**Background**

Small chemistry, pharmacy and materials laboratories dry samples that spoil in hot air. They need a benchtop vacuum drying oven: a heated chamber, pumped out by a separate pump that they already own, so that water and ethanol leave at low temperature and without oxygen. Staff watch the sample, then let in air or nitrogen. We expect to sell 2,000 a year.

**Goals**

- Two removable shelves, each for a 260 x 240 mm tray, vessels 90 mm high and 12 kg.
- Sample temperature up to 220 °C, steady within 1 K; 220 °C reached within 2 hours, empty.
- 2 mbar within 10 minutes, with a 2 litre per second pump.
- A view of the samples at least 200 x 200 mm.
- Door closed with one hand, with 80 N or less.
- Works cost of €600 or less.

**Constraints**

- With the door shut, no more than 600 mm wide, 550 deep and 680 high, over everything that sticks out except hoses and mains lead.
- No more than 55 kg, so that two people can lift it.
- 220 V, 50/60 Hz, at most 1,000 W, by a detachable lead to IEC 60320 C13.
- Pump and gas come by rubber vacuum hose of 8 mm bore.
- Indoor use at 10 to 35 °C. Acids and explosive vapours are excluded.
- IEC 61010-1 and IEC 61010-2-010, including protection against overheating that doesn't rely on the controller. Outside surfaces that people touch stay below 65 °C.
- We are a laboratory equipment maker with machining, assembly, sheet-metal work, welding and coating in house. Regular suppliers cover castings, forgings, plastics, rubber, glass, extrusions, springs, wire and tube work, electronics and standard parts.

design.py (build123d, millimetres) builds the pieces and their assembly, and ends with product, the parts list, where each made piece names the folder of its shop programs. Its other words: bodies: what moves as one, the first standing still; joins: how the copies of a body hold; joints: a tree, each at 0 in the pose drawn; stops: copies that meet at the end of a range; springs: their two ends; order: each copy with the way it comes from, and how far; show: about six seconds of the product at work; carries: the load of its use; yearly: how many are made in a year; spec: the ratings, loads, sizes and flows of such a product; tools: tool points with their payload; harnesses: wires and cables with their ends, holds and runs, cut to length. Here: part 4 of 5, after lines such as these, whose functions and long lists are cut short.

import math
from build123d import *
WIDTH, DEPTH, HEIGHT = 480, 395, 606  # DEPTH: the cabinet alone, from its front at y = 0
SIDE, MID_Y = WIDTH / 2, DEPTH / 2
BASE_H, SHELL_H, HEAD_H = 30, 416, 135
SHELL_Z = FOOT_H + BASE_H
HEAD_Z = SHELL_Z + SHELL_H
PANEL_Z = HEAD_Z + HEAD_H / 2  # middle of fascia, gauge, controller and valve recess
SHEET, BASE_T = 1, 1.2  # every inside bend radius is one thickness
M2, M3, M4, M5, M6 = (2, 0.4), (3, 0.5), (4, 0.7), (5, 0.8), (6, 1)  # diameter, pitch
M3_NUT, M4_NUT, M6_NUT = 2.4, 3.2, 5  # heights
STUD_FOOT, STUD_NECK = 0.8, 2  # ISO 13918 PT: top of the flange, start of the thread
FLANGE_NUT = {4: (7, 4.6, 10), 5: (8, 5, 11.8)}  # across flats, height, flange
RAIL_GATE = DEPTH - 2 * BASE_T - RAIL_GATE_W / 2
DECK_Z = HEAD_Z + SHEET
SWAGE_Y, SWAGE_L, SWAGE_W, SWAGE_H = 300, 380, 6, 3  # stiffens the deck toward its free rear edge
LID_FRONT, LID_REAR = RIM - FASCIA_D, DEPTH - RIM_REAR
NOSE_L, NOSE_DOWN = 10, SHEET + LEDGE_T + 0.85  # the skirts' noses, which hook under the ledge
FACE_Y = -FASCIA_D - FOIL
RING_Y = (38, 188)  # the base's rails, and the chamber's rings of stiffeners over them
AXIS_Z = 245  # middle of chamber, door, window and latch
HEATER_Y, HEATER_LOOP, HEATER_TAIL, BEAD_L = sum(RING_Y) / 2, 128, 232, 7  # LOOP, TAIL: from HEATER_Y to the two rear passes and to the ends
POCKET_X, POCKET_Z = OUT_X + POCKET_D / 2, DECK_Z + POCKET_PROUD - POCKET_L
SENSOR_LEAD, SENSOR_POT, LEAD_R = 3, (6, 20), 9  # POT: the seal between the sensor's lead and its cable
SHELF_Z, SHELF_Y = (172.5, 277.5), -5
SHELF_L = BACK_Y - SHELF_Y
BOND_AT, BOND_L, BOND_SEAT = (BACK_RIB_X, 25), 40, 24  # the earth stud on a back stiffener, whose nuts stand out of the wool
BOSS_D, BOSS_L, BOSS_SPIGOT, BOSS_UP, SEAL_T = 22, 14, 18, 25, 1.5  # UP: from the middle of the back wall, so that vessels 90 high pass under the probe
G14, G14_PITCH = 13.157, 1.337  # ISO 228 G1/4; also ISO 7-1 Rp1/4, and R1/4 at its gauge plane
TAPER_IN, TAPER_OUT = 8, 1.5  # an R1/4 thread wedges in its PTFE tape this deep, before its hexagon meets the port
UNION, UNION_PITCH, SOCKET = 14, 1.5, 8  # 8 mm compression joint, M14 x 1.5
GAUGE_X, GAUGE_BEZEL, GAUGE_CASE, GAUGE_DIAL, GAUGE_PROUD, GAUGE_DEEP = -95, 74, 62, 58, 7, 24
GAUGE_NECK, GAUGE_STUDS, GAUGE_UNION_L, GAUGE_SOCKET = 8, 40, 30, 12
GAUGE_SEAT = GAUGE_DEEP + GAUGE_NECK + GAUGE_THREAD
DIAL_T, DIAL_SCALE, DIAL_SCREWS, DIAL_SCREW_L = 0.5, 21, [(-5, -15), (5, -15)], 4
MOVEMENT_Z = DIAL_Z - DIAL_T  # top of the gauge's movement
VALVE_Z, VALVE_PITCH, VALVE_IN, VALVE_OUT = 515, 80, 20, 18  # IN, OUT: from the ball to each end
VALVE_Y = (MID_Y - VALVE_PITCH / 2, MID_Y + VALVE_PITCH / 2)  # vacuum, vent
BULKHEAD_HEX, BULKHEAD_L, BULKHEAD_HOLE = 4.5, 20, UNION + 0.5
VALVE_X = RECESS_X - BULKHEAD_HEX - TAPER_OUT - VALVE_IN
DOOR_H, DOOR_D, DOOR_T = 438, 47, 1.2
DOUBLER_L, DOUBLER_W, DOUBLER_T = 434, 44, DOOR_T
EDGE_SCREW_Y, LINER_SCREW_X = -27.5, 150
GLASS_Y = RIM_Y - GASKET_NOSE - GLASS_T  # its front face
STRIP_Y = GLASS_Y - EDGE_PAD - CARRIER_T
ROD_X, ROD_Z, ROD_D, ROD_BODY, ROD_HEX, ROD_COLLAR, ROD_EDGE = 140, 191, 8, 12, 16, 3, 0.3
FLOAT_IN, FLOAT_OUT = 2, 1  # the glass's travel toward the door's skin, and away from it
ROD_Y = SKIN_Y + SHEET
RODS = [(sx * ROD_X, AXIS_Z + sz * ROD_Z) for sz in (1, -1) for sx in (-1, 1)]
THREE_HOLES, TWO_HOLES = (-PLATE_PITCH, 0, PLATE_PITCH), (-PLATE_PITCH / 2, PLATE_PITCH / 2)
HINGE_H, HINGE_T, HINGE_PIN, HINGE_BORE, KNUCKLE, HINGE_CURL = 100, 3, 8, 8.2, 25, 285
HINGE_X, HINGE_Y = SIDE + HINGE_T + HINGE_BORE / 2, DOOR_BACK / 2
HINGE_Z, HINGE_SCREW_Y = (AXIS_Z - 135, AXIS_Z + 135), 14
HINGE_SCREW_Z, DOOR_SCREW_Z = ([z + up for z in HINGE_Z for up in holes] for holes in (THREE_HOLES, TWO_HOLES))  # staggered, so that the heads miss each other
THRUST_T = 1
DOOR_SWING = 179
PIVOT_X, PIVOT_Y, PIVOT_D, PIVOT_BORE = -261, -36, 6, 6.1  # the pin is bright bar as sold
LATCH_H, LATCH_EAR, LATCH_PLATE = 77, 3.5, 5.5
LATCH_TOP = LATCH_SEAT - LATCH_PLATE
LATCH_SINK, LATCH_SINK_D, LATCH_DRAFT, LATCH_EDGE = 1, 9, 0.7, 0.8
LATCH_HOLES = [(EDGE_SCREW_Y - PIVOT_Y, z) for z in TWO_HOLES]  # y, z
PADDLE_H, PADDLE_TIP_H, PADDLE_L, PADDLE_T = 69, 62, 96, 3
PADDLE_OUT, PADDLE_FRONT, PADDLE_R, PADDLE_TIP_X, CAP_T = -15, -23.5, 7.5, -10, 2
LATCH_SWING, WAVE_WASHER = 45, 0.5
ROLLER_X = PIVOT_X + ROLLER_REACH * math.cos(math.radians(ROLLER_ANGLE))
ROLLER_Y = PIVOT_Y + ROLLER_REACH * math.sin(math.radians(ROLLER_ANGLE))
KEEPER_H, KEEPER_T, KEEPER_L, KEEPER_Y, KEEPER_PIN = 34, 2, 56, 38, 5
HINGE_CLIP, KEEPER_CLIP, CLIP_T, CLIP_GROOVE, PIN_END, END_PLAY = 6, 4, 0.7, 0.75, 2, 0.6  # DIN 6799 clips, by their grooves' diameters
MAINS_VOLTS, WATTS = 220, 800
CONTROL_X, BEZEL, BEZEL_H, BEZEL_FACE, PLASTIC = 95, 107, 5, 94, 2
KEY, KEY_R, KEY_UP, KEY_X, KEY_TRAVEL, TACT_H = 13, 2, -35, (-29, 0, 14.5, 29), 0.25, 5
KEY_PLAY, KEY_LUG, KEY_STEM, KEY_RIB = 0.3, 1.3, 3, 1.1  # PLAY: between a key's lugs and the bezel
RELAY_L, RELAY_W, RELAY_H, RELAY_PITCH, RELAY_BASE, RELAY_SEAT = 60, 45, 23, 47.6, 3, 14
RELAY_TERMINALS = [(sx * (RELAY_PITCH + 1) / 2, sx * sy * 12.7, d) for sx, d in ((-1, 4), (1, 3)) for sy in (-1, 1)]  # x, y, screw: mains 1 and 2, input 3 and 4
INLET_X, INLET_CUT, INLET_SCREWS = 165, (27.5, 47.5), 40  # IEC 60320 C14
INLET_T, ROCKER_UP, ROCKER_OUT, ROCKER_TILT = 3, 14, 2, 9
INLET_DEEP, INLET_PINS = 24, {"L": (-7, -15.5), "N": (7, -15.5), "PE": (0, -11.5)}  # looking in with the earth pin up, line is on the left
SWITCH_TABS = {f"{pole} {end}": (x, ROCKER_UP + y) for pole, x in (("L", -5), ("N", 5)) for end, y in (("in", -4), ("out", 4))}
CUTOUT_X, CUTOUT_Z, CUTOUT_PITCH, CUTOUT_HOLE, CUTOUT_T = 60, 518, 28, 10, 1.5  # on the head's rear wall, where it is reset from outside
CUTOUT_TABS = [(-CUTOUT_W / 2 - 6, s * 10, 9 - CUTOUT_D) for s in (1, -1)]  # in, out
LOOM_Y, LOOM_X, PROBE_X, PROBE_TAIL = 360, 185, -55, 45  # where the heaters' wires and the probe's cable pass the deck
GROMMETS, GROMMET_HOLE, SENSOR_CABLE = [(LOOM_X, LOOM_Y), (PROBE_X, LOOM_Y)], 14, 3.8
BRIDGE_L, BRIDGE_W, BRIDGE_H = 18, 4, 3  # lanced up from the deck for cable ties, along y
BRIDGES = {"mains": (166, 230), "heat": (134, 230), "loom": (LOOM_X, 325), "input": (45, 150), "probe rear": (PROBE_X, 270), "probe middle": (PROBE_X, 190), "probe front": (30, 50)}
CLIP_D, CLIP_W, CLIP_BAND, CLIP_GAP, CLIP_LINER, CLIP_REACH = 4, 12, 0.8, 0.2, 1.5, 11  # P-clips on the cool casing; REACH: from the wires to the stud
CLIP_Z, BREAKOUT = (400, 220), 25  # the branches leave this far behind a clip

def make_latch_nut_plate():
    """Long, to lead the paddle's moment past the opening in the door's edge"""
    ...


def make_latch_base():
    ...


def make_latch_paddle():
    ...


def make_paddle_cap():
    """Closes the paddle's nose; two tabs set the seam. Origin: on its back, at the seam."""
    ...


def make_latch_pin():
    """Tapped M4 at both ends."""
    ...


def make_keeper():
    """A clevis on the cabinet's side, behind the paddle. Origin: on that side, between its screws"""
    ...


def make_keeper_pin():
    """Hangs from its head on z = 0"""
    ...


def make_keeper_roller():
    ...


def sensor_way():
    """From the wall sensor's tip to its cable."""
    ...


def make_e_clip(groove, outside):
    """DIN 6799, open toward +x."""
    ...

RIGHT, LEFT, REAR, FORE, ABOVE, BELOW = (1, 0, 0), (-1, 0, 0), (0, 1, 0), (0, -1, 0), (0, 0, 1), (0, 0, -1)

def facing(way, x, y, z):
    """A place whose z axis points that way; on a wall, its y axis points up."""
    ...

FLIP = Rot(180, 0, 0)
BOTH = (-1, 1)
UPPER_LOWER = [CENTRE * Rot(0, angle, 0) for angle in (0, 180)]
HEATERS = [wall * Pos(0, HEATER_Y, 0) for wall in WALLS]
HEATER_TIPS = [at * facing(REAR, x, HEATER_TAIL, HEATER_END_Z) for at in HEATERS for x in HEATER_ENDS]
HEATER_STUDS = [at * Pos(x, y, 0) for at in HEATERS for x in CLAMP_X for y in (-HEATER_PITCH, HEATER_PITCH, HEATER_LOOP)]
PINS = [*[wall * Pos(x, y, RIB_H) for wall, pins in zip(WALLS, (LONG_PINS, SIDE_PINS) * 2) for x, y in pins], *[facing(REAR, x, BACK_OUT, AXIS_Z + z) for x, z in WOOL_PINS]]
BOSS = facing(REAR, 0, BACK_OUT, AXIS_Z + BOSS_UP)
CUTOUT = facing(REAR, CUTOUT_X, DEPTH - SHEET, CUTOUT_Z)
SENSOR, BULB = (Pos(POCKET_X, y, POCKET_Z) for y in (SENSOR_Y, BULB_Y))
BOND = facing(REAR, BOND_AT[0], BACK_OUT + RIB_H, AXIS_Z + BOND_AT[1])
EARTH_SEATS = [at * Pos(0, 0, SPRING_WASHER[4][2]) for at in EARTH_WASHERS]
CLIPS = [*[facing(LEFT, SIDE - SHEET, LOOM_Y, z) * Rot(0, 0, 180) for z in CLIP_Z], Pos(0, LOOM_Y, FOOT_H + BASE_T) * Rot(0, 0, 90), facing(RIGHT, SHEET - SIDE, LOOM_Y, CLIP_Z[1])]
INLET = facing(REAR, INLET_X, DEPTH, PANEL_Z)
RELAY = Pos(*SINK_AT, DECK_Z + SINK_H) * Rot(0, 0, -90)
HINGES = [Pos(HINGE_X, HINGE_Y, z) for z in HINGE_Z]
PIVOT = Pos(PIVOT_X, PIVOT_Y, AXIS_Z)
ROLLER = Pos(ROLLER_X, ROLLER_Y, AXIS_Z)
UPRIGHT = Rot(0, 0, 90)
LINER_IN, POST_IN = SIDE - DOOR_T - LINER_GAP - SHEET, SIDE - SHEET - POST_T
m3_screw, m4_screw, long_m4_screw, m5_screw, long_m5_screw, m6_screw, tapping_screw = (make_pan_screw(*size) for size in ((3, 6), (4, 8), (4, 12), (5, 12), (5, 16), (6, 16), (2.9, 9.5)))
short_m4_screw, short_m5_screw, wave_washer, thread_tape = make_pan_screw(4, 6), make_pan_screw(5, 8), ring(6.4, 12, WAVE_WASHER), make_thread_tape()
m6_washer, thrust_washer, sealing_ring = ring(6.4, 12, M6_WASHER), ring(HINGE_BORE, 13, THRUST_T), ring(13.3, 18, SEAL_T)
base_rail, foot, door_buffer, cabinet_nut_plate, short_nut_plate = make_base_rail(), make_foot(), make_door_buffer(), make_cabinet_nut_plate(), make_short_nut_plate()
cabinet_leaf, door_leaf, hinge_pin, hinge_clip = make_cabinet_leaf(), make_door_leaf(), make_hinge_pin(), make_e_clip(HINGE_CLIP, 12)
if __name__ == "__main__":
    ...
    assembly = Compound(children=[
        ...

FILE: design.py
        *[at * Pos(s * LINER_SCREW_X, EDGE_SCREW_Y, DOOR_H / 2) * m4_screw for at in UPPER_LOWER for s in BOTH],  # Liner screw
        *[facing(LEFT, LINER_IN - DOUBLER_T, EDGE_SCREW_Y, z) * UPRIGHT * short_nut_plate for z in HINGE_Z],  # Door nut plate
        facing(RIGHT, -LINER_IN, EDGE_SCREW_Y, AXIS_Z) * UPRIGHT * make_latch_nut_plate(),  # Latch nut plate-1
        *[at * cabinet_leaf for at in HINGES],  # Cabinet leaf
        *[at * FLIP * door_leaf for at in HINGES],  # Door leaf
        *[at * Pos(0, 0, z) * thrust_washer for at in HINGES for z in (KNUCKLE - HINGE_H / 2, HINGE_H / 2 - KNUCKLE - THRUST_T)],  # Thrust washer
        *[at * Pos(0, 0, -END_PLAY / 2) * hinge_pin for at in HINGES],  # Hinge pin
        *[at * Pos(0, 0, z) * Rot(0, 0, 180) * hinge_clip for at in HINGES for z in (HINGE_H / 2, -HINGE_H / 2 - END_PLAY - CLIP_T)],  # Hinge clip
        *[facing(RIGHT, SIDE + HINGE_T, HINGE_SCREW_Y, z) * m5_screw for z in HINGE_SCREW_Z],  # Cabinet leaf screw
        *[facing(RIGHT, SIDE + HINGE_T, EDGE_SCREW_Y, z) * m5_screw for z in DOOR_SCREW_Z],  # Door leaf screw
        # latch
        PIVOT * make_latch_base(),  # Latch base-1
        *[PIVOT * facing(LEFT, LATCH_TOP, y, z) * long_m5_screw for y, z in LATCH_HOLES],  # Latch screw
        PIVOT * make_latch_paddle(),  # Latch paddle-1
        PIVOT * facing(FORE, PADDLE_OUT + PADDLE_R, PADDLE_FRONT + CAP_T, 0) * Rot(0, LATCH_DRAFT, 0) * make_paddle_cap(),  # Paddle cap-1
        *[PIVOT * facing((0, 0, s), 0, 0, s * PADDLE_H / 2) * wave_washer for s in BOTH],  # Latch washer
        PIVOT * make_latch_pin(),  # Latch pin-1
        *[PIVOT * facing((0, 0, s), 0, 0, s * (LATCH_H / 2 - LATCH_SINK)) * m4_screw for s in (1, -1)],  # Latch pin screw
        Pos(-SIDE, KEEPER_Y, AXIS_Z) * make_keeper(),  # Keeper-1
        ROLLER * Pos(0, 0, KEEPER_T - KEEPER_H / 2) * make_keeper_roller(),  # Keeper roller-1
        ROLLER * Pos(0, 0, KEEPER_H / 2) * make_keeper_pin(),  # Keeper pin-1
        ROLLER * Pos(0, 0, -KEEPER_H / 2 - END_PLAY - CLIP_T) * make_e_clip(KEEPER_CLIP, 9),  # Keeper clip-1
        *[facing(LEFT, -SIDE - KEEPER_T, KEEPER_Y + y, AXIS_Z) * m5_screw for y in TWO_HOLES],  # Keeper screw
    ])


# ================================================================ product
def made(folder, material, finish, **more):
    return {"folder": folder, "material": material, "finish": finish, **more}


def bought(name, material, finish, grams, *threads, **more):
    return {"bought": name, "material": material, "finish": finish, "grams": grams, **({"threads": list(threads)} if threads else {}), **more}


def thread(male, size, start, end, x=0):
    """Along z, or between two points."""
    start, end = (list(p) if isinstance(p, tuple) else [x, 0, p] for p in (start, end))
    return {"male": male, "d": size[0], "pitch": size[1], "from": start, "to": end}


def each(name, last, first=1):
    return [f"{name}-{i}" for i in range(first, last + 1)]


def joined(how, copies, *hosts):
    """The copies are dealt out evenly to their hosts."""
    copies = [copies] if isinstance(copies, str) else copies
    return [[copy, hosts[i * len(hosts) // len(copies)], how] for i, copy in enumerate(copies)]


def put(copies, way=None, travel=20, **more):
    return {"put": [copies] if isinstance(copies, str) else copies, **({"from": list(way), "travel": travel} if way else {}), **more}


def group(name, *steps):
    return {"group": name, "steps": list(steps)}


def mats(place, copy=1):
    return [f"Inner {place} insulation-{copy}", *each(f"Outer {place} insulation", 2 * copy, 2 * copy - 1)]


def lagging(plies, way):
    return *[put(ply, way, 110) for ply in plies], put(each("Insulation clip", *PINNED[way]), way, 70)


def from_rear(copies, way):
    """In through the cabinet's open back, then onto a stud that points that way."""
    return put(copies, path=[[40 * k for k in way], [0, 80, 0]])


def plain(vector):
    return [round(k, 2) for k in vector]


def lug(by, on, place, out=None):
    """The wire leaves along the place's z axis; a ring or fork lies across that axis, and its wire leaves toward out."""
    axis = plain(Plane(place).z_dir)
    return {"on": on, "by": by, "at": plain(place.position), **({"out": list(out), "row": axis} if out else {"out": axis})}


def inlet_tab(name):
    return lug("spade 4.8", "Mains inlet-1", INLET * facing(BELOW, *(INLET_PINS | SWITCH_TABS)[name], -INLET_DEEP - 4))


def relay_fork(number):
    x, y, d = RELAY_TERMINALS[number - 1]
    return lug(f"fork M{d}", "Relay terminals-1", RELAY * Pos(x, y, RELAY_SEAT + 1), REAR if x < 0 else FORE)


def earth_ring(stud, out):
    return lug("ring M4", stud, EARTH_SEATS[EARTHS.index(stud)] * Pos(0, 0, M4_NUT), out)


def ties(bundle, *names):
    return {name: {"tie": "Deck-1", "at": [*BRIDGES[name], DECK_Z + BRIDGE_H + bundle / 2], "along": list(REAR)} for name in names}


def looped(net, wire, *pins):
    """From terminal to terminal; the current falls by one heater's at each."""
    return [[net, a, b, wire, round(HEATER_AMPS * (len(pins) - i), 1)] for i, (a, b) in enumerate(zip(pins, pins[1:]), 1)]


def sensor_cable(prefix):
    """Of a three-wire Pt100, whose sheath earths the screen."""
    return {"kind": "3x0.14 screened PTFE cable", "d": SENSOR_CABLE, "from": "sensor", "to": "plug",
            "cores": [[prefix + net, str(pin), str(pin), colour, 0.004] for pin, (net, colour) in enumerate((("FORCE", "red"), ("RTD+", "red"), ("RTD-", "white")), 1)]}


def joint(name, kind, on, moves, at, axis, span, **more):
    return {"name": name, "type": kind, "on": on, "moves": moves, "at": list(at), "axis": list(axis), "range": list(span), **more}


PIPE_THREAD, UNION_THREAD = (G14, G14_PITCH), (UNION, UNION_PITCH)
STEEL, GALVANISED, STAINLESS, STAINLESS_BAR = "steel DC01", "galvanised steel DX51D", "stainless steel 304", "stainless steel 303"
WOOL_GRADE = "ceramic fibre board"  # the stock list's name for aluminium silicate fibre; it is ordered as soft needled blanket, 128 kg/m3
MILD_STEEL = "mild steel S235"
WHITE, GREEN, BRIGHT, ZINC, FIBRE = "#eeeff0 paint", "#17665a paint", "stainless steel", "zinc steel", "#ece8dc plastic"
VALVE_UNIT = "ball valve Rp1/4 female, brass, PTFE seats, lever, for vacuum"
GAUGE_UNIT = "vacuum gauge 63, 0 to -0.1 MPa, G1/4 centre back, with panel clamp"
HEATER_UNIT = "tubular heater 220 V 200 W, 6.5 stainless sheath, formed, M4 terminals"
INLET_UNIT = "IEC appliance inlet with switch and fuse 6.3 A, C14, 10 A, screwed"
RELAY_UNIT = "panel solid-state relay, zero crossing, 10 A 380 V AC, input 3 to 32 V DC, screw terminals"
CUTOUT_UNIT = "thermal cut-out, capillary, opens at 400 C +0/-15, hand reset, fail-safe, 250 V 16 A, bulb 3.9 x 56, sleeved"
CLIP_UNIT, SENSOR_CLIP_UNIT = (f"P-clip {d} mm, band 12 wide, rubber-lined steel, M5" for d in (CLIP_D, SENSOR_POT[0]))
SWITCH_UNIT = "tactile switch 6 x 6 x 5, surface mount, 1.6 N"
OUTWARD = (ABOVE, RIGHT, BELOW, LEFT)
CLIP_WAYS = (LEFT, LEFT, ABOVE, RIGHT)
PINNED = {ABOVE: (4, 1), RIGHT: (8, 5), BELOW: (12, 9), LEFT: (16, 13), REAR: (18, 17)}  # last and first pin
KEYS = {"set": "Set key-1", "shift": "Arrow key-1", "down": "Arrow key-2", "up": "Arrow key-3"}
LEVERS = ("Vacuum lever-1", "Vent lever-1")
PIPES = ("Vacuum pipe-1", "Vent pipe-1", "Gauge pipe-1")
STRIPS = ("Carrier strip-1", "Locating strip-1")
HALVES = each("Chamber half", 2)
SHELF_LOAD = 15  # kg
EARTHS = each("Earth stud", 3) + ["Shell earth stud-1"]
LOOM = [((at * Pos(0, 0, STUD_FOOT + CLIP_BAND + CLIP_LINER + CLIP_D / 2)).position, way) for at, way in zip(CLIPS, (BELOW, BELOW, LEFT, ABOVE))]
AMPS = round(WATTS / MAINS_VOLTS, 1)
HEATER_AMPS = AMPS / len(HEATERS)
LIVE, NEUTRAL, EARTH = (f"1 mm2 {colour} PTFE 600 V" for colour in ("brown", "blue", "green-yellow"))

PIECES = {
    "Base pan": made("base_pan", STEEL, WHITE),
    "Base rail": made("base_rail", MILD_STEEL, WHITE),
    "Shell": made("shell", STEEL, WHITE),
    "Hinge post": made("hinge_post", MILD_STEEL, WHITE),
    **{f"{place} nut plate": made(f"{kind}_nut_plate", MILD_STEEL, WHITE) for place, kind in (("Cabinet", "cabinet"), ("Door", "short"), ("Keeper", "short"), ("Latch", "latch"))},
    "Rear cover": made("rear_cover", STEEL, WHITE),
    "Chamber half": made("chamber_half", STAINLESS, BRIGHT),
    "Chamber back": made("chamber_back", STAINLESS, BRIGHT),
    "Chamber flange": made("chamber_flange", STAINLESS, BRIGHT),
    "Long stiffener": made("long_stiffener", STAINLESS, BRIGHT),
    "Side stiffener": made("side_stiffener", STAINLESS, BRIGHT),
    "Back stiffener": made("short_stiffener", STAINLESS, BRIGHT),
    "Chamber mount": made("chamber_mount", STAINLESS, BRIGHT),
    "Mount pad": made("mount_pad", "mica sheet", "#b5a98c plastic"),
    "Pipe stub": made("pipe_stub", STAINLESS, BRIGHT),
    "Sensor boss": made("sensor_boss", STAINLESS, BRIGHT),
    "Shelf support": made("shelf_support", STAINLESS, BRIGHT),
    "Shelf": made("shelf", "aluminium 5052-H32", "anodised aluminium"),  # bare metal would take up too little radiation
    "Door gasket": made("door_gasket", "silicone", "#dfe6e2 rubber"),  # a heat-stabilised grade for 250 C, 70 Shore A
    "Heater clamp": made("heater_clamp", STAINLESS, BRIGHT),
    "Sensor pocket": made("sensor_pocket", STAINLESS, BRIGHT),
    **{f"{ply} {place} insulation": made(f"{ply.lower()}_{place}_insulation", WOOL_GRADE, finish)
       for place in ("top", "side", "bottom", "rear") for ply, finish in (("Inner", FIBRE), ("Outer", "aluminium"))},
    "Front insulation": made("front_insulation", WOOL_GRADE, FIBRE),
    "Deck": made("deck", GALVANISED, ZINC),
    "Head": made("head", STEEL, WHITE),
    "Valve recess": made("valve_recess", STEEL, WHITE),
    "Valve plate": made("valve_plate", MILD_STEEL, WHITE),
    "Lid rail": made("lid_rail", STEEL, WHITE),
    "Fascia": made("fascia", STEEL, WHITE),
    "Lid ledge": made("lid_ledge", STEEL, WHITE),
    "Overlay": made("overlay", "PET", "#0f6b66 plastic"),
    "Lid": made("lid", STEEL, WHITE),
    **{f"{line} pipe": made(f"{line.lower()}_pipe", "copper", "copper") for line in ("Vacuum", "Vent", "Gauge")},
    "Controller bezel": made("controller_bezel", "ABS", "#46545a plastic"),
    "Display window": made("display_window", "acrylic", "#1a1512 clear"),
    "Controller foil": made("controller_foil", "PET", "#1f7f88 plastic"),
    "Set key": made("key", "ABS", "#e03a22 plastic"),
    "Arrow key": made("key", "ABS", "#aab4b6 plastic"),
    "Control board": made("control_board", "FR4", "black plastic"),
    "Controller case": made("controller_case", "ABS", "black plastic"),
    "Power board": made("power_board", "FR4", "green plastic"),
    "Heat sink": made("heat_sink", "aluminium 6063-T6", "aluminium"),
    "Door pan": made("door_pan", STEEL, WHITE),
    "Hinge doubler": made("hinge_doubler", STEEL, WHITE),
    "Door liner": made("door_liner", STEEL, WHITE),
    "Guard": made("guard", "PC", "clear"),
    "Guard trim": made("guard_trim", "rubber EPDM", "black rubber"),
    "Guard retainer": made("guard_retainer", GALVANISED, ZINC),
    "Spring rod": made("spring_rod", STAINLESS_BAR, BRIGHT),
    "Glass spring": made("glass_spring", STAINLESS, BRIGHT),
    "Carrier strip": made("carrier_strip", STAINLESS, BRIGHT),
    "Locating strip": made("locating_strip", STAINLESS, BRIGHT),
    "Glass carrier": made("glass_carrier", STAINLESS, BRIGHT),
    "Edge pad": made("edge_pad", "silicone", "#dfe6e2 rubber"),
    "Cabinet leaf": made("cabinet_leaf", STAINLESS, BRIGHT),
    "Door leaf": made("door_leaf", STAINLESS, BRIGHT),
    "Hinge pin": made("hinge_pin", STAINLESS_BAR, BRIGHT),
    "Latch base": made("latch_base", "zinc", GREEN),
    "Latch paddle": made("latch_paddle", "zinc", GREEN),
    "Paddle cap": made("paddle_cap", "ABS", "#12686a plastic"),
    "Latch pin": made("latch_pin", STAINLESS_BAR, BRIGHT),
    "Keeper": made("keeper", STAINLESS, BRIGHT),
    "Keeper pin": made("keeper_pin", STAINLESS_BAR, BRIGHT),
    "Keeper roller": made("keeper_roller", "brass C360", "brass"),

    "Foot": bought("conical rubber foot 38 to 30, 25 high, steel washer moulded in, screw hole M6, 36 kg", "rubber", "#9a9a8c rubber", 28),
    "Door buffer": bought("rubber door buffer 20 x 15, screw hole M4", "rubber", "#9a9a8c rubber", 5),
    "Door glass": bought("toughened glass pane 350 x 340 x 12, edges ground to +-1", "glass", "clear", 3560),
    "Heater": bought(HEATER_UNIT, STAINLESS, BRIGHT, 285),
    "Heater bead": bought(HEATER_UNIT, "ceramic steatite", "white plastic", 1),
    "Heater terminal": bought(HEATER_UNIT, STAINLESS, BRIGHT, 2, thread(True, M4, M4_NUT, 12)),
    "Thermal cut-out": bought(CUTOUT_UNIT, "ceramic steatite", "white plastic", 60),
    "Cut-out plate": bought(CUTOUT_UNIT, GALVANISED, ZINC, 12, *[thread(False, M4, (0, s * CUTOUT_PITCH / 2, 0), (0, s * CUTOUT_PITCH / 2, -CUTOUT_T)) for s in BOTH]),
    "Cut-out bulb": bought(CUTOUT_UNIT, STAINLESS, BRIGHT, 8),
    "Capillary sleeve": bought(CUTOUT_UNIT, "silicone", "white rubber", 4),
    "Wall sensor": bought("temperature sensor Pt100, tip 3.9 x 40, mineral-insulated lead 3 x 250, cable, 500 C", STAINLESS, BRIGHT, 18),
    "Temperature probe": bought("temperature probe Pt100, 6 x 100, G1/4, cable, 400 C", STAINLESS, BRIGHT, 55, thread(True, PIPE_THREAD, 0, -12)),
    "Probe seal": bought("copper sealing ring G1/4, 13.3 x 18 x 1.5, DIN 7603 A", "copper", "copper", 1.5),
    "Gauge seal": bought("copper sealing ring for a G1/4 gauge, 5.2 x 9.5 x 1.5, EN 837-1", "copper", "copper", 0.7),
    "Insulation pin": bought("insulation weld pin 3 x 40, stainless", STAINLESS, BRIGHT, 2.2),
    "Insulation clip": bought("push-on clip 30 for a 3 mm insulation pin", "spring steel", ZINC, 2.2),
    **{name: bought(f"weld stud M{size[0]} x {length}, ISO 13918 PT, {grade}", metal, finish, round(size[0] ** 2 * length / 165, 1), thread(True, size, STUD_NECK, length))
       for grade, metal, finish, studs in (
           ("stainless A2", STAINLESS, BRIGHT, (("Heater stud", M4, 10), ("Chamber earth stud", M6, BOND_L))),
           ("steel 4.8, copper plated", MILD_STEEL, "copper plated steel", (("Door stud", M6, 10), ("Shell earth stud", M4, 12), ("Clip stud", M5, 10))))
       for name, size, length in studs},
    **{name: bought(f"hexagon nut M{size[0]}, DIN 934, stainless A2", STAINLESS, BRIGHT, grams, thread(False, size, 0, high))  # zinc plating would not last at the heaters
       for name, size, high, grams in (("Terminal nut", M4, M4_NUT, 0.8), ("Heater clamp nut", M4, M4_NUT, 0.8), ("Chamber earth nut", M6, M6_NUT, 2.5))},
    "Heater clamp washer": bought("thick washer M4, DIN 7349, 4.3 x 12 x 1.6, stainless A2", STAINLESS, BRIGHT, 1.2),  # it keeps the nut off the stud's plain neck
    "Rod washer": bought("large or penny washer M4, 16 x 1.2, zinc steel", MILD_STEEL, ZINC, 1.8),
    "Earth washer": bought("spring lock washer M4, DIN 7980, square section, 4.1 x 7 x 1.2", "spring steel", ZINC, 0.2),
    "Mount lock washer": bought("spring lock washer M6, DIN 7980, square section, 6.1 x 9.9 x 1.6", "spring steel", ZINC, 0.6),
    **{f"{place} washer": bought("serrated lock washer M4, DIN 6798 A, 4.3 x 8 x 0.5", "spring steel", ZINC, 0.1) for place in ("Shell", "Cover", "Fascia", "Lid", "Cut-out")},
    **{name: bought(f"serrated flange nut M{size[0]}, class 8, zinc plated", "bolt steel 23MnB4", ZINC, grams, thread(False, size, 0, FLANGE_NUT[size[0]][1]))
       for name, size, grams in (("Earth lock nut", M4, 1.5), ("Clip nut", M5, 2))},
    **{name: bought(CLIP_UNIT, GALVANISED, ZINC, 3.9) for name in ("Wire clip", "Capillary clip")},
    **{name: bought(CLIP_UNIT, "rubber EPDM", "black rubber", 0.5, flexible=True) for name in ("Clip liner", "Capillary clip liner")},
    "Sensor clip": bought(SENSOR_CLIP_UNIT, GALVANISED, ZINC, 4.3),
    "Sensor clip liner": bought(SENSOR_CLIP_UNIT, "rubber EPDM", "black rubber", 0.7, flexible=True),
    "Valve body": bought(VALVE_UNIT, "brass CW617N", "brass", 70, thread(False, PIPE_THREAD, (-VALVE_OUT, 0, 0), (9 - VALVE_OUT, 0, 0)), thread(False, PIPE_THREAD, (VALVE_IN, 0, 0), (VALVE_IN - 9, 0, 0))),
    **{name: bought(VALVE_UNIT, MILD_STEEL, "chrome", 30) for name in ("Vacuum lever", "Vent lever")},  # the vacuum valve is the left-handed kind, and shuts anticlockwise
    "Lever grip": bought(VALVE_UNIT, "PVC", "#1f3fb4 plastic", 3),
    "Hose barb": bought("hose nozzle 10 mm, R1/4 taper male, brass", "brass C360", "brass", 20, thread(True, PIPE_THREAD, 0, -TAPER_OUT - TAPER_IN)),
    "Bulkhead union": bought("bulkhead compression union, 8 mm pipe to R1/4 taper male, brass", "brass C360", "brass", 36,
                             thread(True, PIPE_THREAD, -BULKHEAD_HEX, -BULKHEAD_HEX - TAPER_OUT - TAPER_IN), thread(True, UNION_THREAD, 0, BULKHEAD_L)),
    "Thread tape": bought("PTFE thread tape, EN 751-3, six turns on R1/4", "PTFE", "white plastic", 0.2),
    "Bulkhead nut": bought("bulkhead lock nut M14 x 1.5, brass", "brass C360", "brass", 5, thread(False, UNION_THREAD, 0, 4)),
    "Gauge union": bought("compression union, 8 mm pipe to G1/4 female, brass", "brass C360", "brass", 31, thread(False, PIPE_THREAD, 0, GAUGE_SOCKET), thread(True, UNION_THREAD, 18, GAUGE_UNION_L)),
    "Union nut": bought("compression nut for 8 mm pipe, M14 x 1.5, brass", "brass C360", "brass", 15, thread(False, UNION_THREAD, -8, 1)),
    "Olive": bought("compression olive 8 mm, brass", "brass C360", "brass", 1),
    "Gauge case": bought(GAUGE_UNIT, STAINLESS, "chrome", 70, *[thread(True, M4, -GAUGE_DEEP, -GAUGE_DEEP - 12, s * GAUGE_STUDS / 2) for s in BOTH],
                         *[thread(False, M2, (x, y, MOVEMENT_Z), (x, y, MOVEMENT_Z - DIAL_SCREW_L - 1)) for x, y in DIAL_SCREWS]),
    "Gauge stem": bought(GAUGE_UNIT, "brass C360", "brass", 25, thread(True, PIPE_THREAD, -GAUGE_DEEP - GAUGE_NECK, -GAUGE_SEAT)),
    "Gauge dial": bought(GAUGE_UNIT, "aluminium 5052-H32", "white paint", 4),
    "Gauge pointer": bought(GAUGE_UNIT, "aluminium 5052-H32", "black paint", 0.2),
    "Dial screw": bought(GAUGE_UNIT, "brass C360", "nickel", 0.2, thread(True, M2, 0, -DIAL_SCREW_L)),
    "Gauge arbor": bought(GAUGE_UNIT, "brass C360", "brass", 0.3),
    "Gauge window": bought(GAUGE_UNIT, "PC", "clear", 7),
    "Gauge clamp": bought("panel clamp for a size 63 gauge", GALVANISED, ZINC, 34),
    "Key switch": bought(SWITCH_UNIT, "PA6", "black plastic", 0.2),
    "Key plunger": bought(SWITCH_UNIT, "PA6", "black plastic", 0.05),
    "Upper display": bought("LED display, four seven-segment digits 18 mm, red, 2 V 20 mA", "PC", "#241c1c plastic", 12),
    "Lower display": bought("LED display, four seven-segment digits 11 mm, green, 2.1 V 20 mA", "PC", "#1c241e plastic", 5),
    "Relay base": bought(RELAY_UNIT, "aluminium 6063-T6", "aluminium", 20.5),
    "Solid-state relay": bought(RELAY_UNIT, "PBT-GF30 V0", "black plastic", 75),
    "Relay terminals": bought(RELAY_UNIT, "brass C260", "nickel", 7.6),
    "Mains inlet": bought(INLET_UNIT, "PA6", "black plastic", 27),
    "Mains rocker": bought(INLET_UNIT, "PA6", "red plastic", 1),
    "Grommet": bought("silicone grommet, 14 hole, 10 bore, 1 mm panel", "silicone", "black rubber", 1, flexible=True),

    **{name: {"bought": standard} for standard, names in {
        "CLINCH M4": ("Shell lower nut", "Shell upper nut", "Shell rear nut", "Lid nut", "Fascia nut", "Sink nut", "Liner nut", "Buffer nut"),
        "CLINCH M6": ("Rail nut", "Foot nut"),
        "STANDOFF M3x10": ("Standoff",),
        "STANDOFF M5x16": ("Clip standoff",),
        "STUD M4x12": ("Earth stud",),
        "ISO7045 M3x6": ("Power board screw",),
        "ISO7045 M4x6": ("Cut-out screw",),
        "ISO7045 M4x8": ("Shell screw", "Cover screw", "Deck screw", "Sink screw", "Relay screw", "Liner screw", "Latch pin screw", "Rod screw"),
        "ISO7045 M4x12": ("Buffer screw",),
        "ISO7045 M5x8": ("Clip screw",),
        "ISO7045 M5x12": ("Cabinet leaf screw", "Door leaf screw", "Keeper screw"),
        "ISO7045 M5x16": ("Latch screw",),
        "ISO7045 M6x16": ("Foot screw",),
        "ISO4017 M4x8": ("Head screw", "Fascia screw"),
        "ISO10642 M3x8": ("Inlet screw",),
        "ISO4017 M6x16": ("Mount bolt",),
        "TAPPING 2.9x9.5": ("Controller screw",),
        "ISO4032 M3": ("Inlet nut",),
        "ISO4032 M4": ("Earth nut", "Gauge nut"),
        "DIN137 M6": ("Latch washer",),
        "ISO7089 M6": ("Mount washer",),
        "DIN6799 4": ("Keeper clip",),
        "DIN6799 6": ("Hinge clip",),
    }.items() for name in names},
    "Lid screw": {"bought": "ISO7380 M4x8", "finish": WHITE},
    "Thrust washer": bought("brass thrust washer 8.2 x 13 x 1", "brass C260", "brass", 0.7),
}

JOINS = [  # casing, carriers and shelf supports are spot welded; the chamber is TIG welded; studs and pins are arc welded
    *joined("weld", each("Base rail", 2), "Base pan-1"),
    *joined("press", each("Rail nut", 4), *each("Base rail", 2)),
    *joined("press", each("Foot nut", 4), "Base pan-1"),
    *joined("press", each("Shell lower nut", 6) + each("Shell upper nut", 8) + each("Shell rear nut", 6), "Shell-1"),
    *joined("weld", ["Hinge post-1", "Keeper nut plate-1", "Shell earth stud-1"], "Shell-1"),
    *joined("weld", each("Cabinet nut plate", 2), "Hinge post-1"),
    *joined("press", each("Buffer nut", 4), "Hinge post-1"),
    *joined("weld", each("Clip stud", 4), "Shell-1", "Shell-1", "Base pan-1", "Shell-1"),
    [*HALVES, "weld"],
    *[join for half in HALVES for join in joined("weld", ["Chamber back-1", "Chamber flange-1"] + each("Long stiffener", 4), half)],
    *joined("weld", each("Sensor pocket", 2), HALVES[0]),
    *joined("weld", each("Side stiffener", 4) + each("Shelf support", 4), *HALVES * 4),
    *[[f"Long stiffener-{first + i}", f"Side stiffener-{first + j}", "weld"] for first in (1, 3) for i in (0, 1) for j in (0, 1)],
    *joined("weld", each("Chamber mount", 4), *each("Side stiffener", 4)),
    *joined("weld", each("Back stiffener", 2) + each("Pipe stub", 3) + ["Sensor boss-1"], "Chamber back-1"),
    ["Chamber earth stud-1", "Back stiffener-2", "weld"],
    *joined("weld", each("Heater stud", len(HEATER_STUDS)), *[HALVES[at.position.X < 0] for at in HEATER_STUDS]),
    *joined("weld", each("Insulation pin", len(PINS)), *[f"{name} stiffener-{i + ring}" for i in (1, 2) for name in ("Long", "Side") for ring in (0, 2)], "Chamber back-1"),
    *joined("clamp", each("Insulation clip", len(PINS)), *each("Insulation pin", len(PINS))),
    [*each("Front insulation", 2), "glue"],  # silicate cement, where the halves butt
    *joined("clamp", ["Wall sensor-1", "Capillary sleeve-1"], "Sensor clip liner-1", "Capillary clip liner-1"),
    ["Door gasket-1", "Chamber flange-1", "glue"],  # RTV silicone for 300 C; it peels off with a worn gasket
    *joined("weld", ["Valve recess-1", "Lid rail-1"], "Head-1"),
    ["Valve plate-1", "Valve recess-1", "weld"],
    *joined("press", each("Lid nut", 2), "Lid rail-1"),
    *joined("press", each("Fascia nut", 4), "Fascia-1"),
    ["Lid ledge-1", "Fascia-1", "weld"],
    ["Overlay-1", "Fascia-1", "glue"],
    *joined("crimp", each("Olive", 6), *PIPES * 2),
    *joined("press", each("Standoff", 4) + each("Clip standoff", 2) + each("Sink nut", 2) + each("Earth stud", 2), "Deck-1"),
    ["Earth stud-3", "Head-1", "press"],
    *joined("glue", ["Relay base-1", "Relay terminals-1"], "Solid-state relay-1"),  # potted in epoxy by the relay's maker
    *joined("glue", ["Display window-1", "Controller foil-1"], "Controller bezel-1"),
    *joined("solder", each("Key switch", 4) + ["Upper display-1", "Lower display-1"], "Control board-1"),
    *joined("weld", each("Door stud", 4) + ["Hinge doubler-1"], "Door pan-1"),
    *joined("glue", each("Spring rod", 4), *each("Door stud", 4)),  # thread-locker; tightened to 4 N m by a socket, before the springs go on
    *joined("glue", each("Rod screw", 4), *each("Spring rod", 4)),  # low-strength thread-locker; 1.5 N m
    *joined("glue", ["Door pan-1", "Guard-1"], "Guard trim-1"),
    *joined("glue", each("Edge pad", 2), "Door glass-1"),
    *joined("glue", each("Edge pad", 2), *each("Glass carrier", 2)),
    *joined("weld", each("Glass carrier", 2), *STRIPS),
    *joined("press", each("Liner nut", 4), "Door liner-1"),
    *joined("weld", each("Door nut plate", 2) + ["Latch nut plate-1"], "Door liner-1"),
    ["Paddle cap-1", "Latch paddle-1", "glue"],
    *joined("glue", each("Latch pin screw", 2), "Latch pin-1"),  # thread-locker
]

ORDER = [
    put("Base pan-1"),
    put(each("Foot nut", 4), ABOVE, 5),
    *[step for i, y in enumerate(RING_Y, 1) for step in (
        group(f"rail {i}", put(f"Base rail-{i}"), put(each("Rail nut", 2 * i, 2 * i - 1), BELOW)),
        put(f"@rail {i}", path=[[0, 0, 8], [0, RAIL_GATE - y, 0], [0, 0, BASE_H]]))],
    put("Clip stud-3", ABOVE, 5),
    put(each("Foot", 4), BELOW),
    put(each("Foot screw", 4), BELOW, 40),
    group("chamber",
          put("Chamber half-1"),
          put("Chamber half-2", LEFT),
          put("Chamber back-1", REAR),
          put("Chamber flange-1", FORE),
          put(each("Sensor pocket", 2), RIGHT),
          put(each("Shelf support", 4), FORE, 300),
          *[put([f"{name} stiffener-{i}", f"{name} stiffener-{i + 2}"], way, 30) for name, i, way in (("Long", 1, ABOVE), ("Long", 2, BELOW), ("Side", 1, RIGHT), ("Side", 2, LEFT))],
          put(each("Back stiffener", 2) + each("Pipe stub", 3) + ["Sensor boss-1"], REAR),
          put("Chamber earth stud-1", REAR),
          *[put(each("Insulation pin", *pins), way, 30) for way, pins in PINNED.items()],
          put(each("Chamber mount", 4), BELOW, 40),
          *[step for k, way in enumerate(OUTWARD, 1) for step in (
              put(each("Heater stud", 6 * k, 6 * k - 5), way, 60), put([f"Heater-{k}"] + each("Heater bead", 2 * k, 2 * k - 1) + each("Heater terminal", 2 * k, 2 * k - 1), way, 70),
              *[put(each(name, 6 * k, 6 * k - 5), way, 70) for name in ("Heater clamp", "Heater clamp washer", "Heater clamp nut")])],
          put("Probe seal-1", REAR, 100),
          put("Temperature probe-1", REAR, 180),
          *lagging(mats("top"), ABOVE),
          *lagging(mats("bottom"), BELOW),
          *lagging(each("Inner rear insulation", 2) + ["Outer rear insulation-1"], REAR)),
    put(each("Mount pad", 4), ABOVE),
    put("@chamber", ABOVE, 40),
    *[put([f"{name}-{i}", f"{name}-{i + 2}"], path=[[0, 0, 30], [out, 0, 0]]) for name in ("Mount washer", "Mount lock washer", "Mount bolt") for i, out in ((1, 70), (2, -70))],
    *lagging(mats("side", 1), RIGHT),
    *lagging(mats("side", 2), LEFT),
    put("Front insulation-1", RIGHT, 220),
    put("Front insulation-2", LEFT, 220),
    group("shell",
          put("Shell-1"),
          group("hinge post", put("Hinge post-1"), put(each("Cabinet nut plate", 2) + each("Buffer nut", 4), LEFT)),
          put("@hinge post", path=[[-40, 0, 0], [0, DEPTH, 0]]),
          put(each("Shell lower nut", 6), ABOVE, 5),
          put(each("Shell upper nut", 8), BELOW, 5),
          *[put(each("Shell rear nut", last, last - 2), path=[[0, -5, 0], [inward, 0, 0], [0, 20, 0]]) for last, inward in ((3, 30), (6, -30))],
          put("Keeper nut plate-1", path=[[40, 0, 0], [0, DEPTH, 0]]),
          from_rear(each("Clip stud", 2) + ["Shell earth stud-1"], LEFT),
          from_rear("Clip stud-4", RIGHT)),
    put("@shell", FORE, 430),
    put(each("Shell washer", 6), BELOW, 40),
    put(each("Shell screw", 6), BELOW, 40),
    group("deck",
          put("Deck-1"),
          put(each("Standoff", 4) + each("Clip standoff", 2) + each("Sink nut", 2) + each("Earth stud", 2), BELOW),
          put(each("Grommet", 2) + each("Earth washer", 2) + ["Power board-1", "Heat sink-1"], ABOVE),
          put(each("Power board screw", 4) + each("Sink screw", 2) + each("Earth nut", 2), ABOVE, 40),
          put(["Relay base-1", "Solid-state relay-1", "Relay terminals-1"], ABOVE),
          put(each("Relay screw", 2), ABOVE, 30)),
    put("@deck", ABOVE, 40),
    put(each("Deck screw", 4), ABOVE),
    *[step for i, pipe in enumerate(PIPES, 1) for step in (
        group(f"pipe {i}", put(pipe), put(f"Union nut-{i}", FORE), put(f"Olive-{i}", FORE), *[put(f"{name}-{i + 3}", (LEFT, LEFT, FORE)[i - 1]) for name in ("Union nut", "Olive")]),
        put(f"@pipe {i}", REAR, 420))],

    group("head",
          put("Head-1"),
          group("recess", put("Valve recess-1"), put("Valve plate-1", RIGHT)),
          put("@recess", RIGHT, 40),
          put("Earth stud-3", REAR),
          group("lid rail", put("Lid rail-1"), put(each("Lid nut", 2), BELOW)),
          put("@lid rail", FORE, 30),
          put(["Mains inlet-1", "Mains rocker-1"], REAR, 40),
          put(each("Inlet screw", 2), REAR),
          put("Earth washer-3", FORE),
          put(each("Inlet nut", 2) + ["Earth nut-3"], FORE, 40)),
    put("@head", ABOVE, 90),
    put(each("Head screw", 2), path=[[0, 0, 10], [70, 0, 0], [0, 0, 140]]),
    put(each("Head screw", 4, 3), path=[[0, 0, 10], [-30, 0, 0], [0, 0, 140]]),
    group("wall sensor", put("Wall sensor-1"), put(["Sensor clip-1", "Sensor clip liner-1"], FORE)),
    put("@wall sensor", ABOVE, HEIGHT - POCKET_Z),
    group("bulb", put(["Cut-out bulb-1", "Capillary sleeve-1"]), put(["Capillary clip-1", "Capillary clip liner-1"], along="Capillary sleeve-1")),
    put("@bulb", turn={"at": plain(BULB.position), "axis": list(ABOVE), "angle": 11}, path=[[0, 0, HEIGHT - POCKET_Z]]),  # it swings in under the lid rail; its switch follows on the capillary
    put(each("Clip screw", 2), ABOVE, 130),
    put(["Thermal cut-out-1", "Cut-out plate-1"], path=[[0, -60, 0], [0, 0, 120]]),
    put(each("Cut-out washer", 2), REAR),
    put(each("Cut-out screw", 2), REAR),
    put(each("Bulkhead nut", 2), ABOVE, 110),
    *[step for i, lever in enumerate(LEVERS, 1) for step in (
        group(f"valve {i}", put([f"Valve body-{i}", lever, f"Lever grip-{i}"]),
              put(f"Thread tape-{i}", LEFT), put(f"Hose barb-{i}", LEFT), put(f"Thread tape-{i + 2}", RIGHT), put(f"Bulkhead union-{i}", RIGHT)),
        put(f"@valve {i}", LEFT, 70))],
    group("fascia",
          put("Fascia-1"),
          *[put(each("Fascia nut", 3 + s, 2 + s), path=[[0, -5, 0], [-30 * s, 0, 0], [0, 20, 0]]) for s in BOTH],
          put("Lid ledge-1", BELOW, 5),
          put("Overlay-1", FORE),
          put([f"Gauge {part}-1" for part in ("case", "stem", "dial", "pointer", "arbor", "window")] + each("Dial screw", 2), FORE, 50),
          put(["Gauge clamp-1", "Gauge seal-1"], REAR, 70),
          put(each("Gauge nut", 2) + ["Gauge union-1"], REAR, 40),
          group("controller",
                put("Controller bezel-1"),
                put("Display window-1", FORE),
                put("Controller foil-1", FORE),
                put(list(KEYS.values()), REAR),
                group("control board", put("Control board-1"), *[put([f"Key switch-{i}", f"Key plunger-{i}"], FORE) for i in (1, 2, 3, 4)], put(["Upper display-1", "Lower display-1"], FORE)),
                put("@control board", REAR)),
          put("@controller", FORE),
          put("Controller case-1", REAR, 70),
          put(each("Controller screw", 4), REAR, 40)),
    put("@fascia", FORE, 30),
    *[put(each(name, 3 + s, 2 + s), path=[[0, 10, 0], [-40 * s, 0, 0], [0, 0, 130]]) for name in ("Fascia washer", "Fascia screw") for s in BOTH],
    from_rear("Earth washer-4", LEFT),
    from_rear("Earth nut-4", LEFT),
    put("Chamber earth nut-1", REAR, 80),
    *[from_rear([f"Wire clip-{i}", f"Clip liner-{i}"], way) for i, way in enumerate(CLIP_WAYS, 1)],
    *[from_rear(f"Clip nut-{i}", way) for i, way in enumerate(CLIP_WAYS, 1)],
    put(each("Terminal nut", 8) + ["Chamber earth nut-2"], REAR, 80),
    from_rear("Earth lock nut-4", LEFT),
    put("Earth lock nut-3", path=[[0, -40, 0], [0, 0, 120]]),
    put(each("Earth lock nut", 2), ABOVE, 140),
    put(each("Door buffer", 4), RIGHT),
    put(each("Buffer screw", 4), RIGHT, 30),
    put("Door gasket-1", FORE, 30),
    put(each("Shelf", 2), FORE, 310),
    group("keeper", put("Keeper-1"), put("Keeper roller-1", LEFT), put("Keeper pin-1", ABOVE, 40), put("Keeper clip-1", LEFT, 10)),
    put("@keeper", LEFT),
    put(each("Keeper screw", 2), LEFT, 40),
    group("door",
          put("Door pan-1"),
          put(each("Door stud", 4) + ["Hinge doubler-1", "Guard trim-1"], REAR, 50),
          put("Guard-1", REAR, 50),
          put(each("Guard retainer", 2), REAR, 50),
          put(each("Spring rod", 4), REAR, 50),
          put(each("Glass spring", 4), REAR, 50),
          group("pane",
                put("Door glass-1"),
                *[step for i, way in ((1, ABOVE), (2, BELOW)) for step in (
                    put(f"Edge pad-{i}", way), group(f"carrier {i}", put(STRIPS[i - 1]), put(f"Glass carrier-{i}", REAR)), put(f"@carrier {i}", way))]),
          put("@pane", REAR, 40),
          put(each("Rod washer", 4), REAR, 30),
          put(each("Rod screw", 4), REAR, 30),
          group("liner",
                put("Door liner-1"),
                put(each("Liner nut", 2), BELOW, 5),
                put(each("Liner nut", 4, 3), ABOVE, 5),
                put(each("Door nut plate", 2), LEFT, 5),
                put("Latch nut plate-1", RIGHT, 5)),
          put("@liner", REAR),
          put(each("Liner screw", 2), ABOVE),
          put(each("Liner screw", 4, 3), BELOW),
          *[step for i in (1, 2) for step in (
              group(f"hinge {i}", put(f"Cabinet leaf-{i}"), put(each("Thrust washer", 2 * i, 2 * i - 1), RIGHT), put(f"Door leaf-{i}", FORE),
                    put(f"Hinge pin-{i}", ABOVE, 110), put(each("Hinge clip", 2 * i, 2 * i - 1), RIGHT)),
              put(f"@hinge {i}", RIGHT))],
          put(each("Door leaf screw", 4), RIGHT),
          put("Latch base-1", LEFT),
          put(each("Latch screw", 2), LEFT, 45)),
    put("@door", FORE, 90),
    put(each("Cabinet leaf screw", 6), RIGHT),
    group("paddle", put("Latch paddle-1"), put("Paddle cap-1", FORE)),
    put("@paddle", LEFT, 40),
    put(each("Latch washer", 2), LEFT, 30),
    put("Latch pin-1", ABOVE, 80),
    put("Latch pin screw-1", ABOVE),
    put("Latch pin screw-2", BELOW),
    put("Rear cover-1", REAR),
    put(each("Cover washer", 6), REAR, 30),
    put(each("Cover screw", 6), REAR, 30),
    put("Lid-1", turn={"at": [0, LID_FRONT, HEIGHT - SHEET], "axis": list(RIGHT), "angle": 0.7}, path=[[0, NOSE_L, 0], [0, 0, 20]]),
    put(each("Lid washer", 2), ABOVE),
    put(each("Lid screw", 2), ABOVE),
]

HARNESSES = [
    *[{"name": f"Switch link {pole}", "after": "Inlet nut-1",
       "ends": {"inlet": inlet_tab(pole), "switch": inlet_tab(f"{pole} in")},
       "runs": [["inlet", 45, "switch"]],
       "wires": [[f"{pole}_IN", "inlet.1", "switch.1", wire, AMPS]]} for pole, wire in (("L", LIVE), ("N", NEUTRAL))],
    {"name": "Earth lead", "after": "Clip nut-4",  # on a stud of its own, and slacker than the mains pair
     "ends": {"inlet": inlet_tab("PE"), "deck": earth_ring("Earth stud-1", REAR)},
     "runs": [["inlet", 145, [LOOM_X, SWAGE_Y, DECK_Z + 50], "deck"]],
     "wires": [["PE", "inlet.1", "deck.1", EARTH]]},
    {"name": "Mains", "after": "Clip nut-4",
     "ends": {"live": inlet_tab("L out"), "neutral": inlet_tab("N out"), "board": {"board": "Power board-1", "ref": "J1"}},
     "holds": ties(3, "mains"),
     "runs": [["live", 155, "mains", 90, "board"], ["neutral", 155, "mains"]],
     "wires": [["L", "live.1", "board.2", LIVE, AMPS], ["N", "neutral.1", "board.1", NEUTRAL, AMPS]]},
    {"name": "Heaters", "after": "Chamber earth nut-1",  # under the deck the lugs are nickel plated and have no sleeve; those that take two wires have a 2.5 mm2 barrel
     "ends": {"board": {"board": "Power board-1", "ref": "J2"}, "relay in": relay_fork(1), "relay out": relay_fork(2),
              **{f"cut-out {end}": lug("spade 6.3", "Thermal cut-out-1", CUTOUT * facing(LEFT, *tab)) for end, tab in zip(("in", "out"), CUTOUT_TABS)},
              **{f"{'LN'[i % 2]}{i // 2 + 1}": lug("ring M4", f"Heater terminal-{i + 1}", at * Pos(0, 0, BEAD_L + M4_NUT), (BELOW, *OUTWARD[1:])[i // 2]) for i, at in enumerate(HEATER_TIPS)},
              "deck": earth_ring("Earth stud-2", REAR), "head": earth_ring("Earth stud-3", BELOW),
              "shell": earth_ring("Shell earth stud-1", ABOVE), "chamber": lug("ring M6", "Chamber earth stud-1", BOND * Pos(0, 0, BOND_SEAT + M6_NUT), RIGHT)},
     "holds": {**ties(3, "heat"), **ties(4.4, "loom"),
               **{f"clip {i}": {"by": f"Clip liner-{i}", "at": plain(bore), "along": list(way), "after": f"Clip nut-{i}"} for i, (bore, way) in enumerate(LOOM, 1)},
               **{f"fork {i}": {"at": plain(bore + Vector(way) * BREAKOUT), "along": list(way)} for i, (bore, way) in enumerate(LOOM[:3], 1)}},
     "runs": [["board", 90, "heat", 115, "loom"], ["heat", 110, "relay in"], ["relay out", 110, "cut-out in"], ["cut-out out", 125, "loom"], ["deck", 53, "loom"], ["loom", 80, "head"],
              *[{"via": via, "cover": "white braid"} for via in (  # the trunk wears glass braid
                  ["loom", 130, [LOOM_X, LOOM_Y, DECK_Z], "clip 1", BREAKOUT, "fork 1"], ["fork 1", 156, "clip 2", BREAKOUT, "fork 2"],
                  ["fork 2", 335, [SIDE - 50, LOOM_Y, SHELL_Z + 15], "clip 3", BREAKOUT, "fork 3"], ["fork 3", 335, [50 - SIDE, LOOM_Y, SHELL_Z + 15], "clip 4"])],
              ["fork 1", 38, "shell"], ["shell", 225, "chamber"],
              ["fork 1", 145, "L1"], ["fork 1", 175, "N1"], ["fork 2", 85, "L2"], ["fork 2", 60, "N2"],
              ["fork 3", 110, "L3"], ["fork 3", 80, "N3"], ["clip 4", 155, "L4"], ["clip 4", 128, "N4"]],
     "wires": [["L_SAFE", "board.2", "relay in.1", LIVE, AMPS], ["L_PULSED", "relay out.1", "cut-out in.1", LIVE, AMPS],
               *looped("L_HEAT", LIVE, "cut-out out.1", "L1.1", "L2.1", "L3.1", "L4.1"),
               *looped("N", NEUTRAL, "board.1", "N1.1", "N2.1", "N3.1", "N4.1"),
               *[["PE", f"{a}.1", f"{b}.1", EARTH] for a, b in (("deck", "head"), ("deck", "shell"), ("shell", "chamber"))]]},
    {"name": "Relay input", "after": "Relay screw-1",
     "ends": {"board": {"board": "Power board-1", "ref": "J4"}, "plus": relay_fork(3), "minus": relay_fork(4)},
     "holds": ties(2.6, "input"),
     "runs": [{"via": ["board", 75, "input"], "cover": "twisted"}, ["input", 90, "plus"], ["input", 100, "minus"]],
     "wires": [["+5V", "board.1", "plus.1", "AWG22 red", 0.012], ["SSR", "board.2", "minus.1", "AWG22 black", 0.012]]},
    {"name": "Control", "after": "Clip nut-4",
     "ends": {"power": {"board": "Power board-1", "ref": "J3"}, "control": {"board": "Control board-1", "ref": "J1"}},
     "runs": [{"via": ["power", 145, "control"], "cover": "sleeve"}],
     "wires": [[net, f"power.{pin}", f"control.{pin}", f"AWG24 {colour}", amps]
               for pin, (net, colour, amps) in enumerate((("+5V", "red", 0.2), ("GND", "black", 0.2), ("SAFE", "white", 0.003), ("HEAT", "yellow", 0.003)), 1)]},
    {"name": "Probe", "after": "Clip nut-4",
     "ends": {"sensor": lug("lead", "Temperature probe-1", BOSS * Pos(0, 0, BOSS_L + SEAL_T + PROBE_TAIL)), "plug": {"board": "Control board-1", "ref": "J2", "fitted_in_place": True}},
     "holds": ties(SENSOR_CABLE, "probe rear", "probe middle", "probe front"),
     "runs": [["sensor", 330, [PROBE_X / 2, LOOM_Y + 10, AXIS_Z + BOSS_UP + 40], [PROBE_X, LOOM_Y, HEAD_Z - 15], [PROBE_X, LOOM_Y, DECK_Z], "probe rear", 80, "probe middle", 175, "probe front", 130, "plug"]],
     "cables": [sensor_cable("")]},
    {"name": "Wall sensor", "after": "Clip nut-4",  # its plug and the probe's differ in pitch
     "ends": {"sensor": lug("lead", "Wall sensor-1", SENSOR * facing(FORE, *sensor_way()[-1])), "plug": {"board": "Control board-1", "ref": "J3"}},
     "runs": [["sensor", 140, "plug"]],
     "cables": [sensor_cable("WALL_")]},
]

product = {
    "name": "Benchtop vacuum drying oven, 24 litres",
    "yearly": 2000,
    "pieces": PIECES,
    "bodies": {
        "cabinet": ["Base pan-1"],
        "door": ["Door pan-1", "Door liner-1", "Guard-1", "Guard trim-1", "Hinge doubler-1", "Latch nut plate-1", "Latch base-1", "Latch pin-1",
                 *[copy for name in ("Guard retainer", "Door nut plate", "Door leaf", "Latch screw", "Latch washer", "Latch pin screw") for copy in each(name, 2)],
                 *[copy for name in ("Door stud", "Spring rod", "Glass spring", "Rod washer", "Rod screw", "Liner nut", "Liner screw", "Door leaf screw") for copy in each(name, 4)]],
        "pane": ["Door glass-1", *each("Edge pad", 2), *each("Glass carrier", 2), *STRIPS],
        "paddle": ["Latch paddle-1", "Paddle cap-1"],
        "roller": ["Keeper roller-1"],
        "lower shelf": ["Shelf-1"],
        "upper shelf": ["Shelf-2"],
        "vacuum lever": ["Vacuum lever-1", "Lever grip-1"],
        "vent lever": ["Vent lever-1", "Lever grip-2"],
        "pointer": ["Gauge pointer-1", "Gauge arbor-1"],
        "rocker": ["Mains rocker-1"],
        **{f"{name} key": [copy, f"Key plunger-{i}"] for i, (name, copy) in enumerate(KEYS.items(), 1)},
    },
    "joins": JOINS,
    "joints": [
        joint("door", "hinge", "cabinet", "door", (HINGE_X, HINGE_Y, AXIS_Z), ABOVE, (0, DOOR_SWING), after={"latch": LATCH_SWING}),
        joint("latch", "hinge", "door", "paddle", (PIVOT_X, PIVOT_Y, AXIS_Z), ABOVE, (0, LATCH_SWING), holds_by=["Latch washer-1", "Latch paddle-1"]),
        {"name": "keeper roller", "type": "hinge", "on": "cabinet", "moves": "roller", "at": [ROLLER_X, ROLLER_Y, AXIS_Z], "axis": list(ABOVE)},
        joint("glass float", "slide", "door", "pane", (0, GLASS_Y, AXIS_Z), REAR, (-FLOAT_IN, FLOAT_OUT), after={"latch": LATCH_SWING, "door": 90}),
        *[joint(name, "slide", "cabinet", name, (0, SHELF_Y, z), FORE, (0, SHELF_L), after={"latch": LATCH_SWING, "door": 120}, comes_out=True)
          for name, z in zip(("lower shelf", "upper shelf"), SHELF_Z)],
        joint("vacuum valve", "hinge", "cabinet", "vacuum lever", (VALVE_X, VALVE_Y[0], VALVE_Z), ABOVE, (0, 90), holds_by=["Valve body-1", "Vacuum lever-1"]),
        joint("vent valve", "hinge", "cabinet", "vent lever", (VALVE_X, VALVE_Y[1], VALVE_Z), BELOW, (0, 90), holds_by=["Valve body-2", "Vent lever-1"]),
        joint("gauge", "hinge", "cabinet", "pointer", (GAUGE_X, FACE_Y, PANEL_Z), FORE, (0, 270), holds_by="load"),
        joint("mains switch", "hinge", "cabinet", "rocker", (INLET_X, DEPTH + ROCKER_OUT, PANEL_Z + ROCKER_UP), ABOVE, (0, 2 * ROCKER_TILT), holds_by=["Mains inlet-1", "Mains rocker-1"]),
        *[joint(f"{name} key", "slide", "cabinet", f"{name} key", (CONTROL_X + x, FACE_Y, PANEL_Z + KEY_UP), REAR, (-KEY_PLAY, KEY_TRAVEL))
          for name, x in zip(KEYS, KEY_X)],  # in its play a key moves alone, without the plunger
    ],
    "stops": [
        {"joint": "door", "at": 0, "between": ["Door glass-1", "Door gasket-1"]},
        {"joint": "door", "at": DOOR_SWING, "between": ["Door pan-1", "Door buffer-1"]},
        *[{"joint": "latch", "at": at, "between": ["Latch paddle-1", "Latch base-1"]} for at in (0, LATCH_SWING)],
        {"joint": "glass float", "at": -FLOAT_IN, "between": ["Carrier strip-1", "Spring rod-1"]},
        {"joint": "glass float", "at": FLOAT_OUT, "between": ["Glass carrier-1", "Rod washer-1"]},
        {"joint": "lower shelf", "at": 0, "between": ["Shelf-1", "Chamber back-1"]},
        {"joint": "upper shelf", "at": 0, "between": ["Shelf-2", "Chamber back-1"]},
        *[{"joint": name, "at": at, "between": [LEVERS[i], f"Valve body-{i + 1}"]} for i, name in enumerate(("vacuum valve", "vent valve")) for at in (0, 90)],
        *[{"joint": f"{name} key", "at": at, "between": pair} for i, (name, copy) in enumerate(KEYS.items(), 1)
          for at, pair in ((-KEY_PLAY, [copy, "Controller bezel-1"]), (KEY_TRAVEL, [f"Key plunger-{i}", f"Key switch-{i}"]))],
    ],
    "springs": [{"copy": f"Glass spring-{i}", "from": ["door", [x, ROD_Y + ROD_COLLAR, z]], "to": ["pane", [x, STRIP_Y, z]]} for i, (x, z) in enumerate(RODS, 1)],
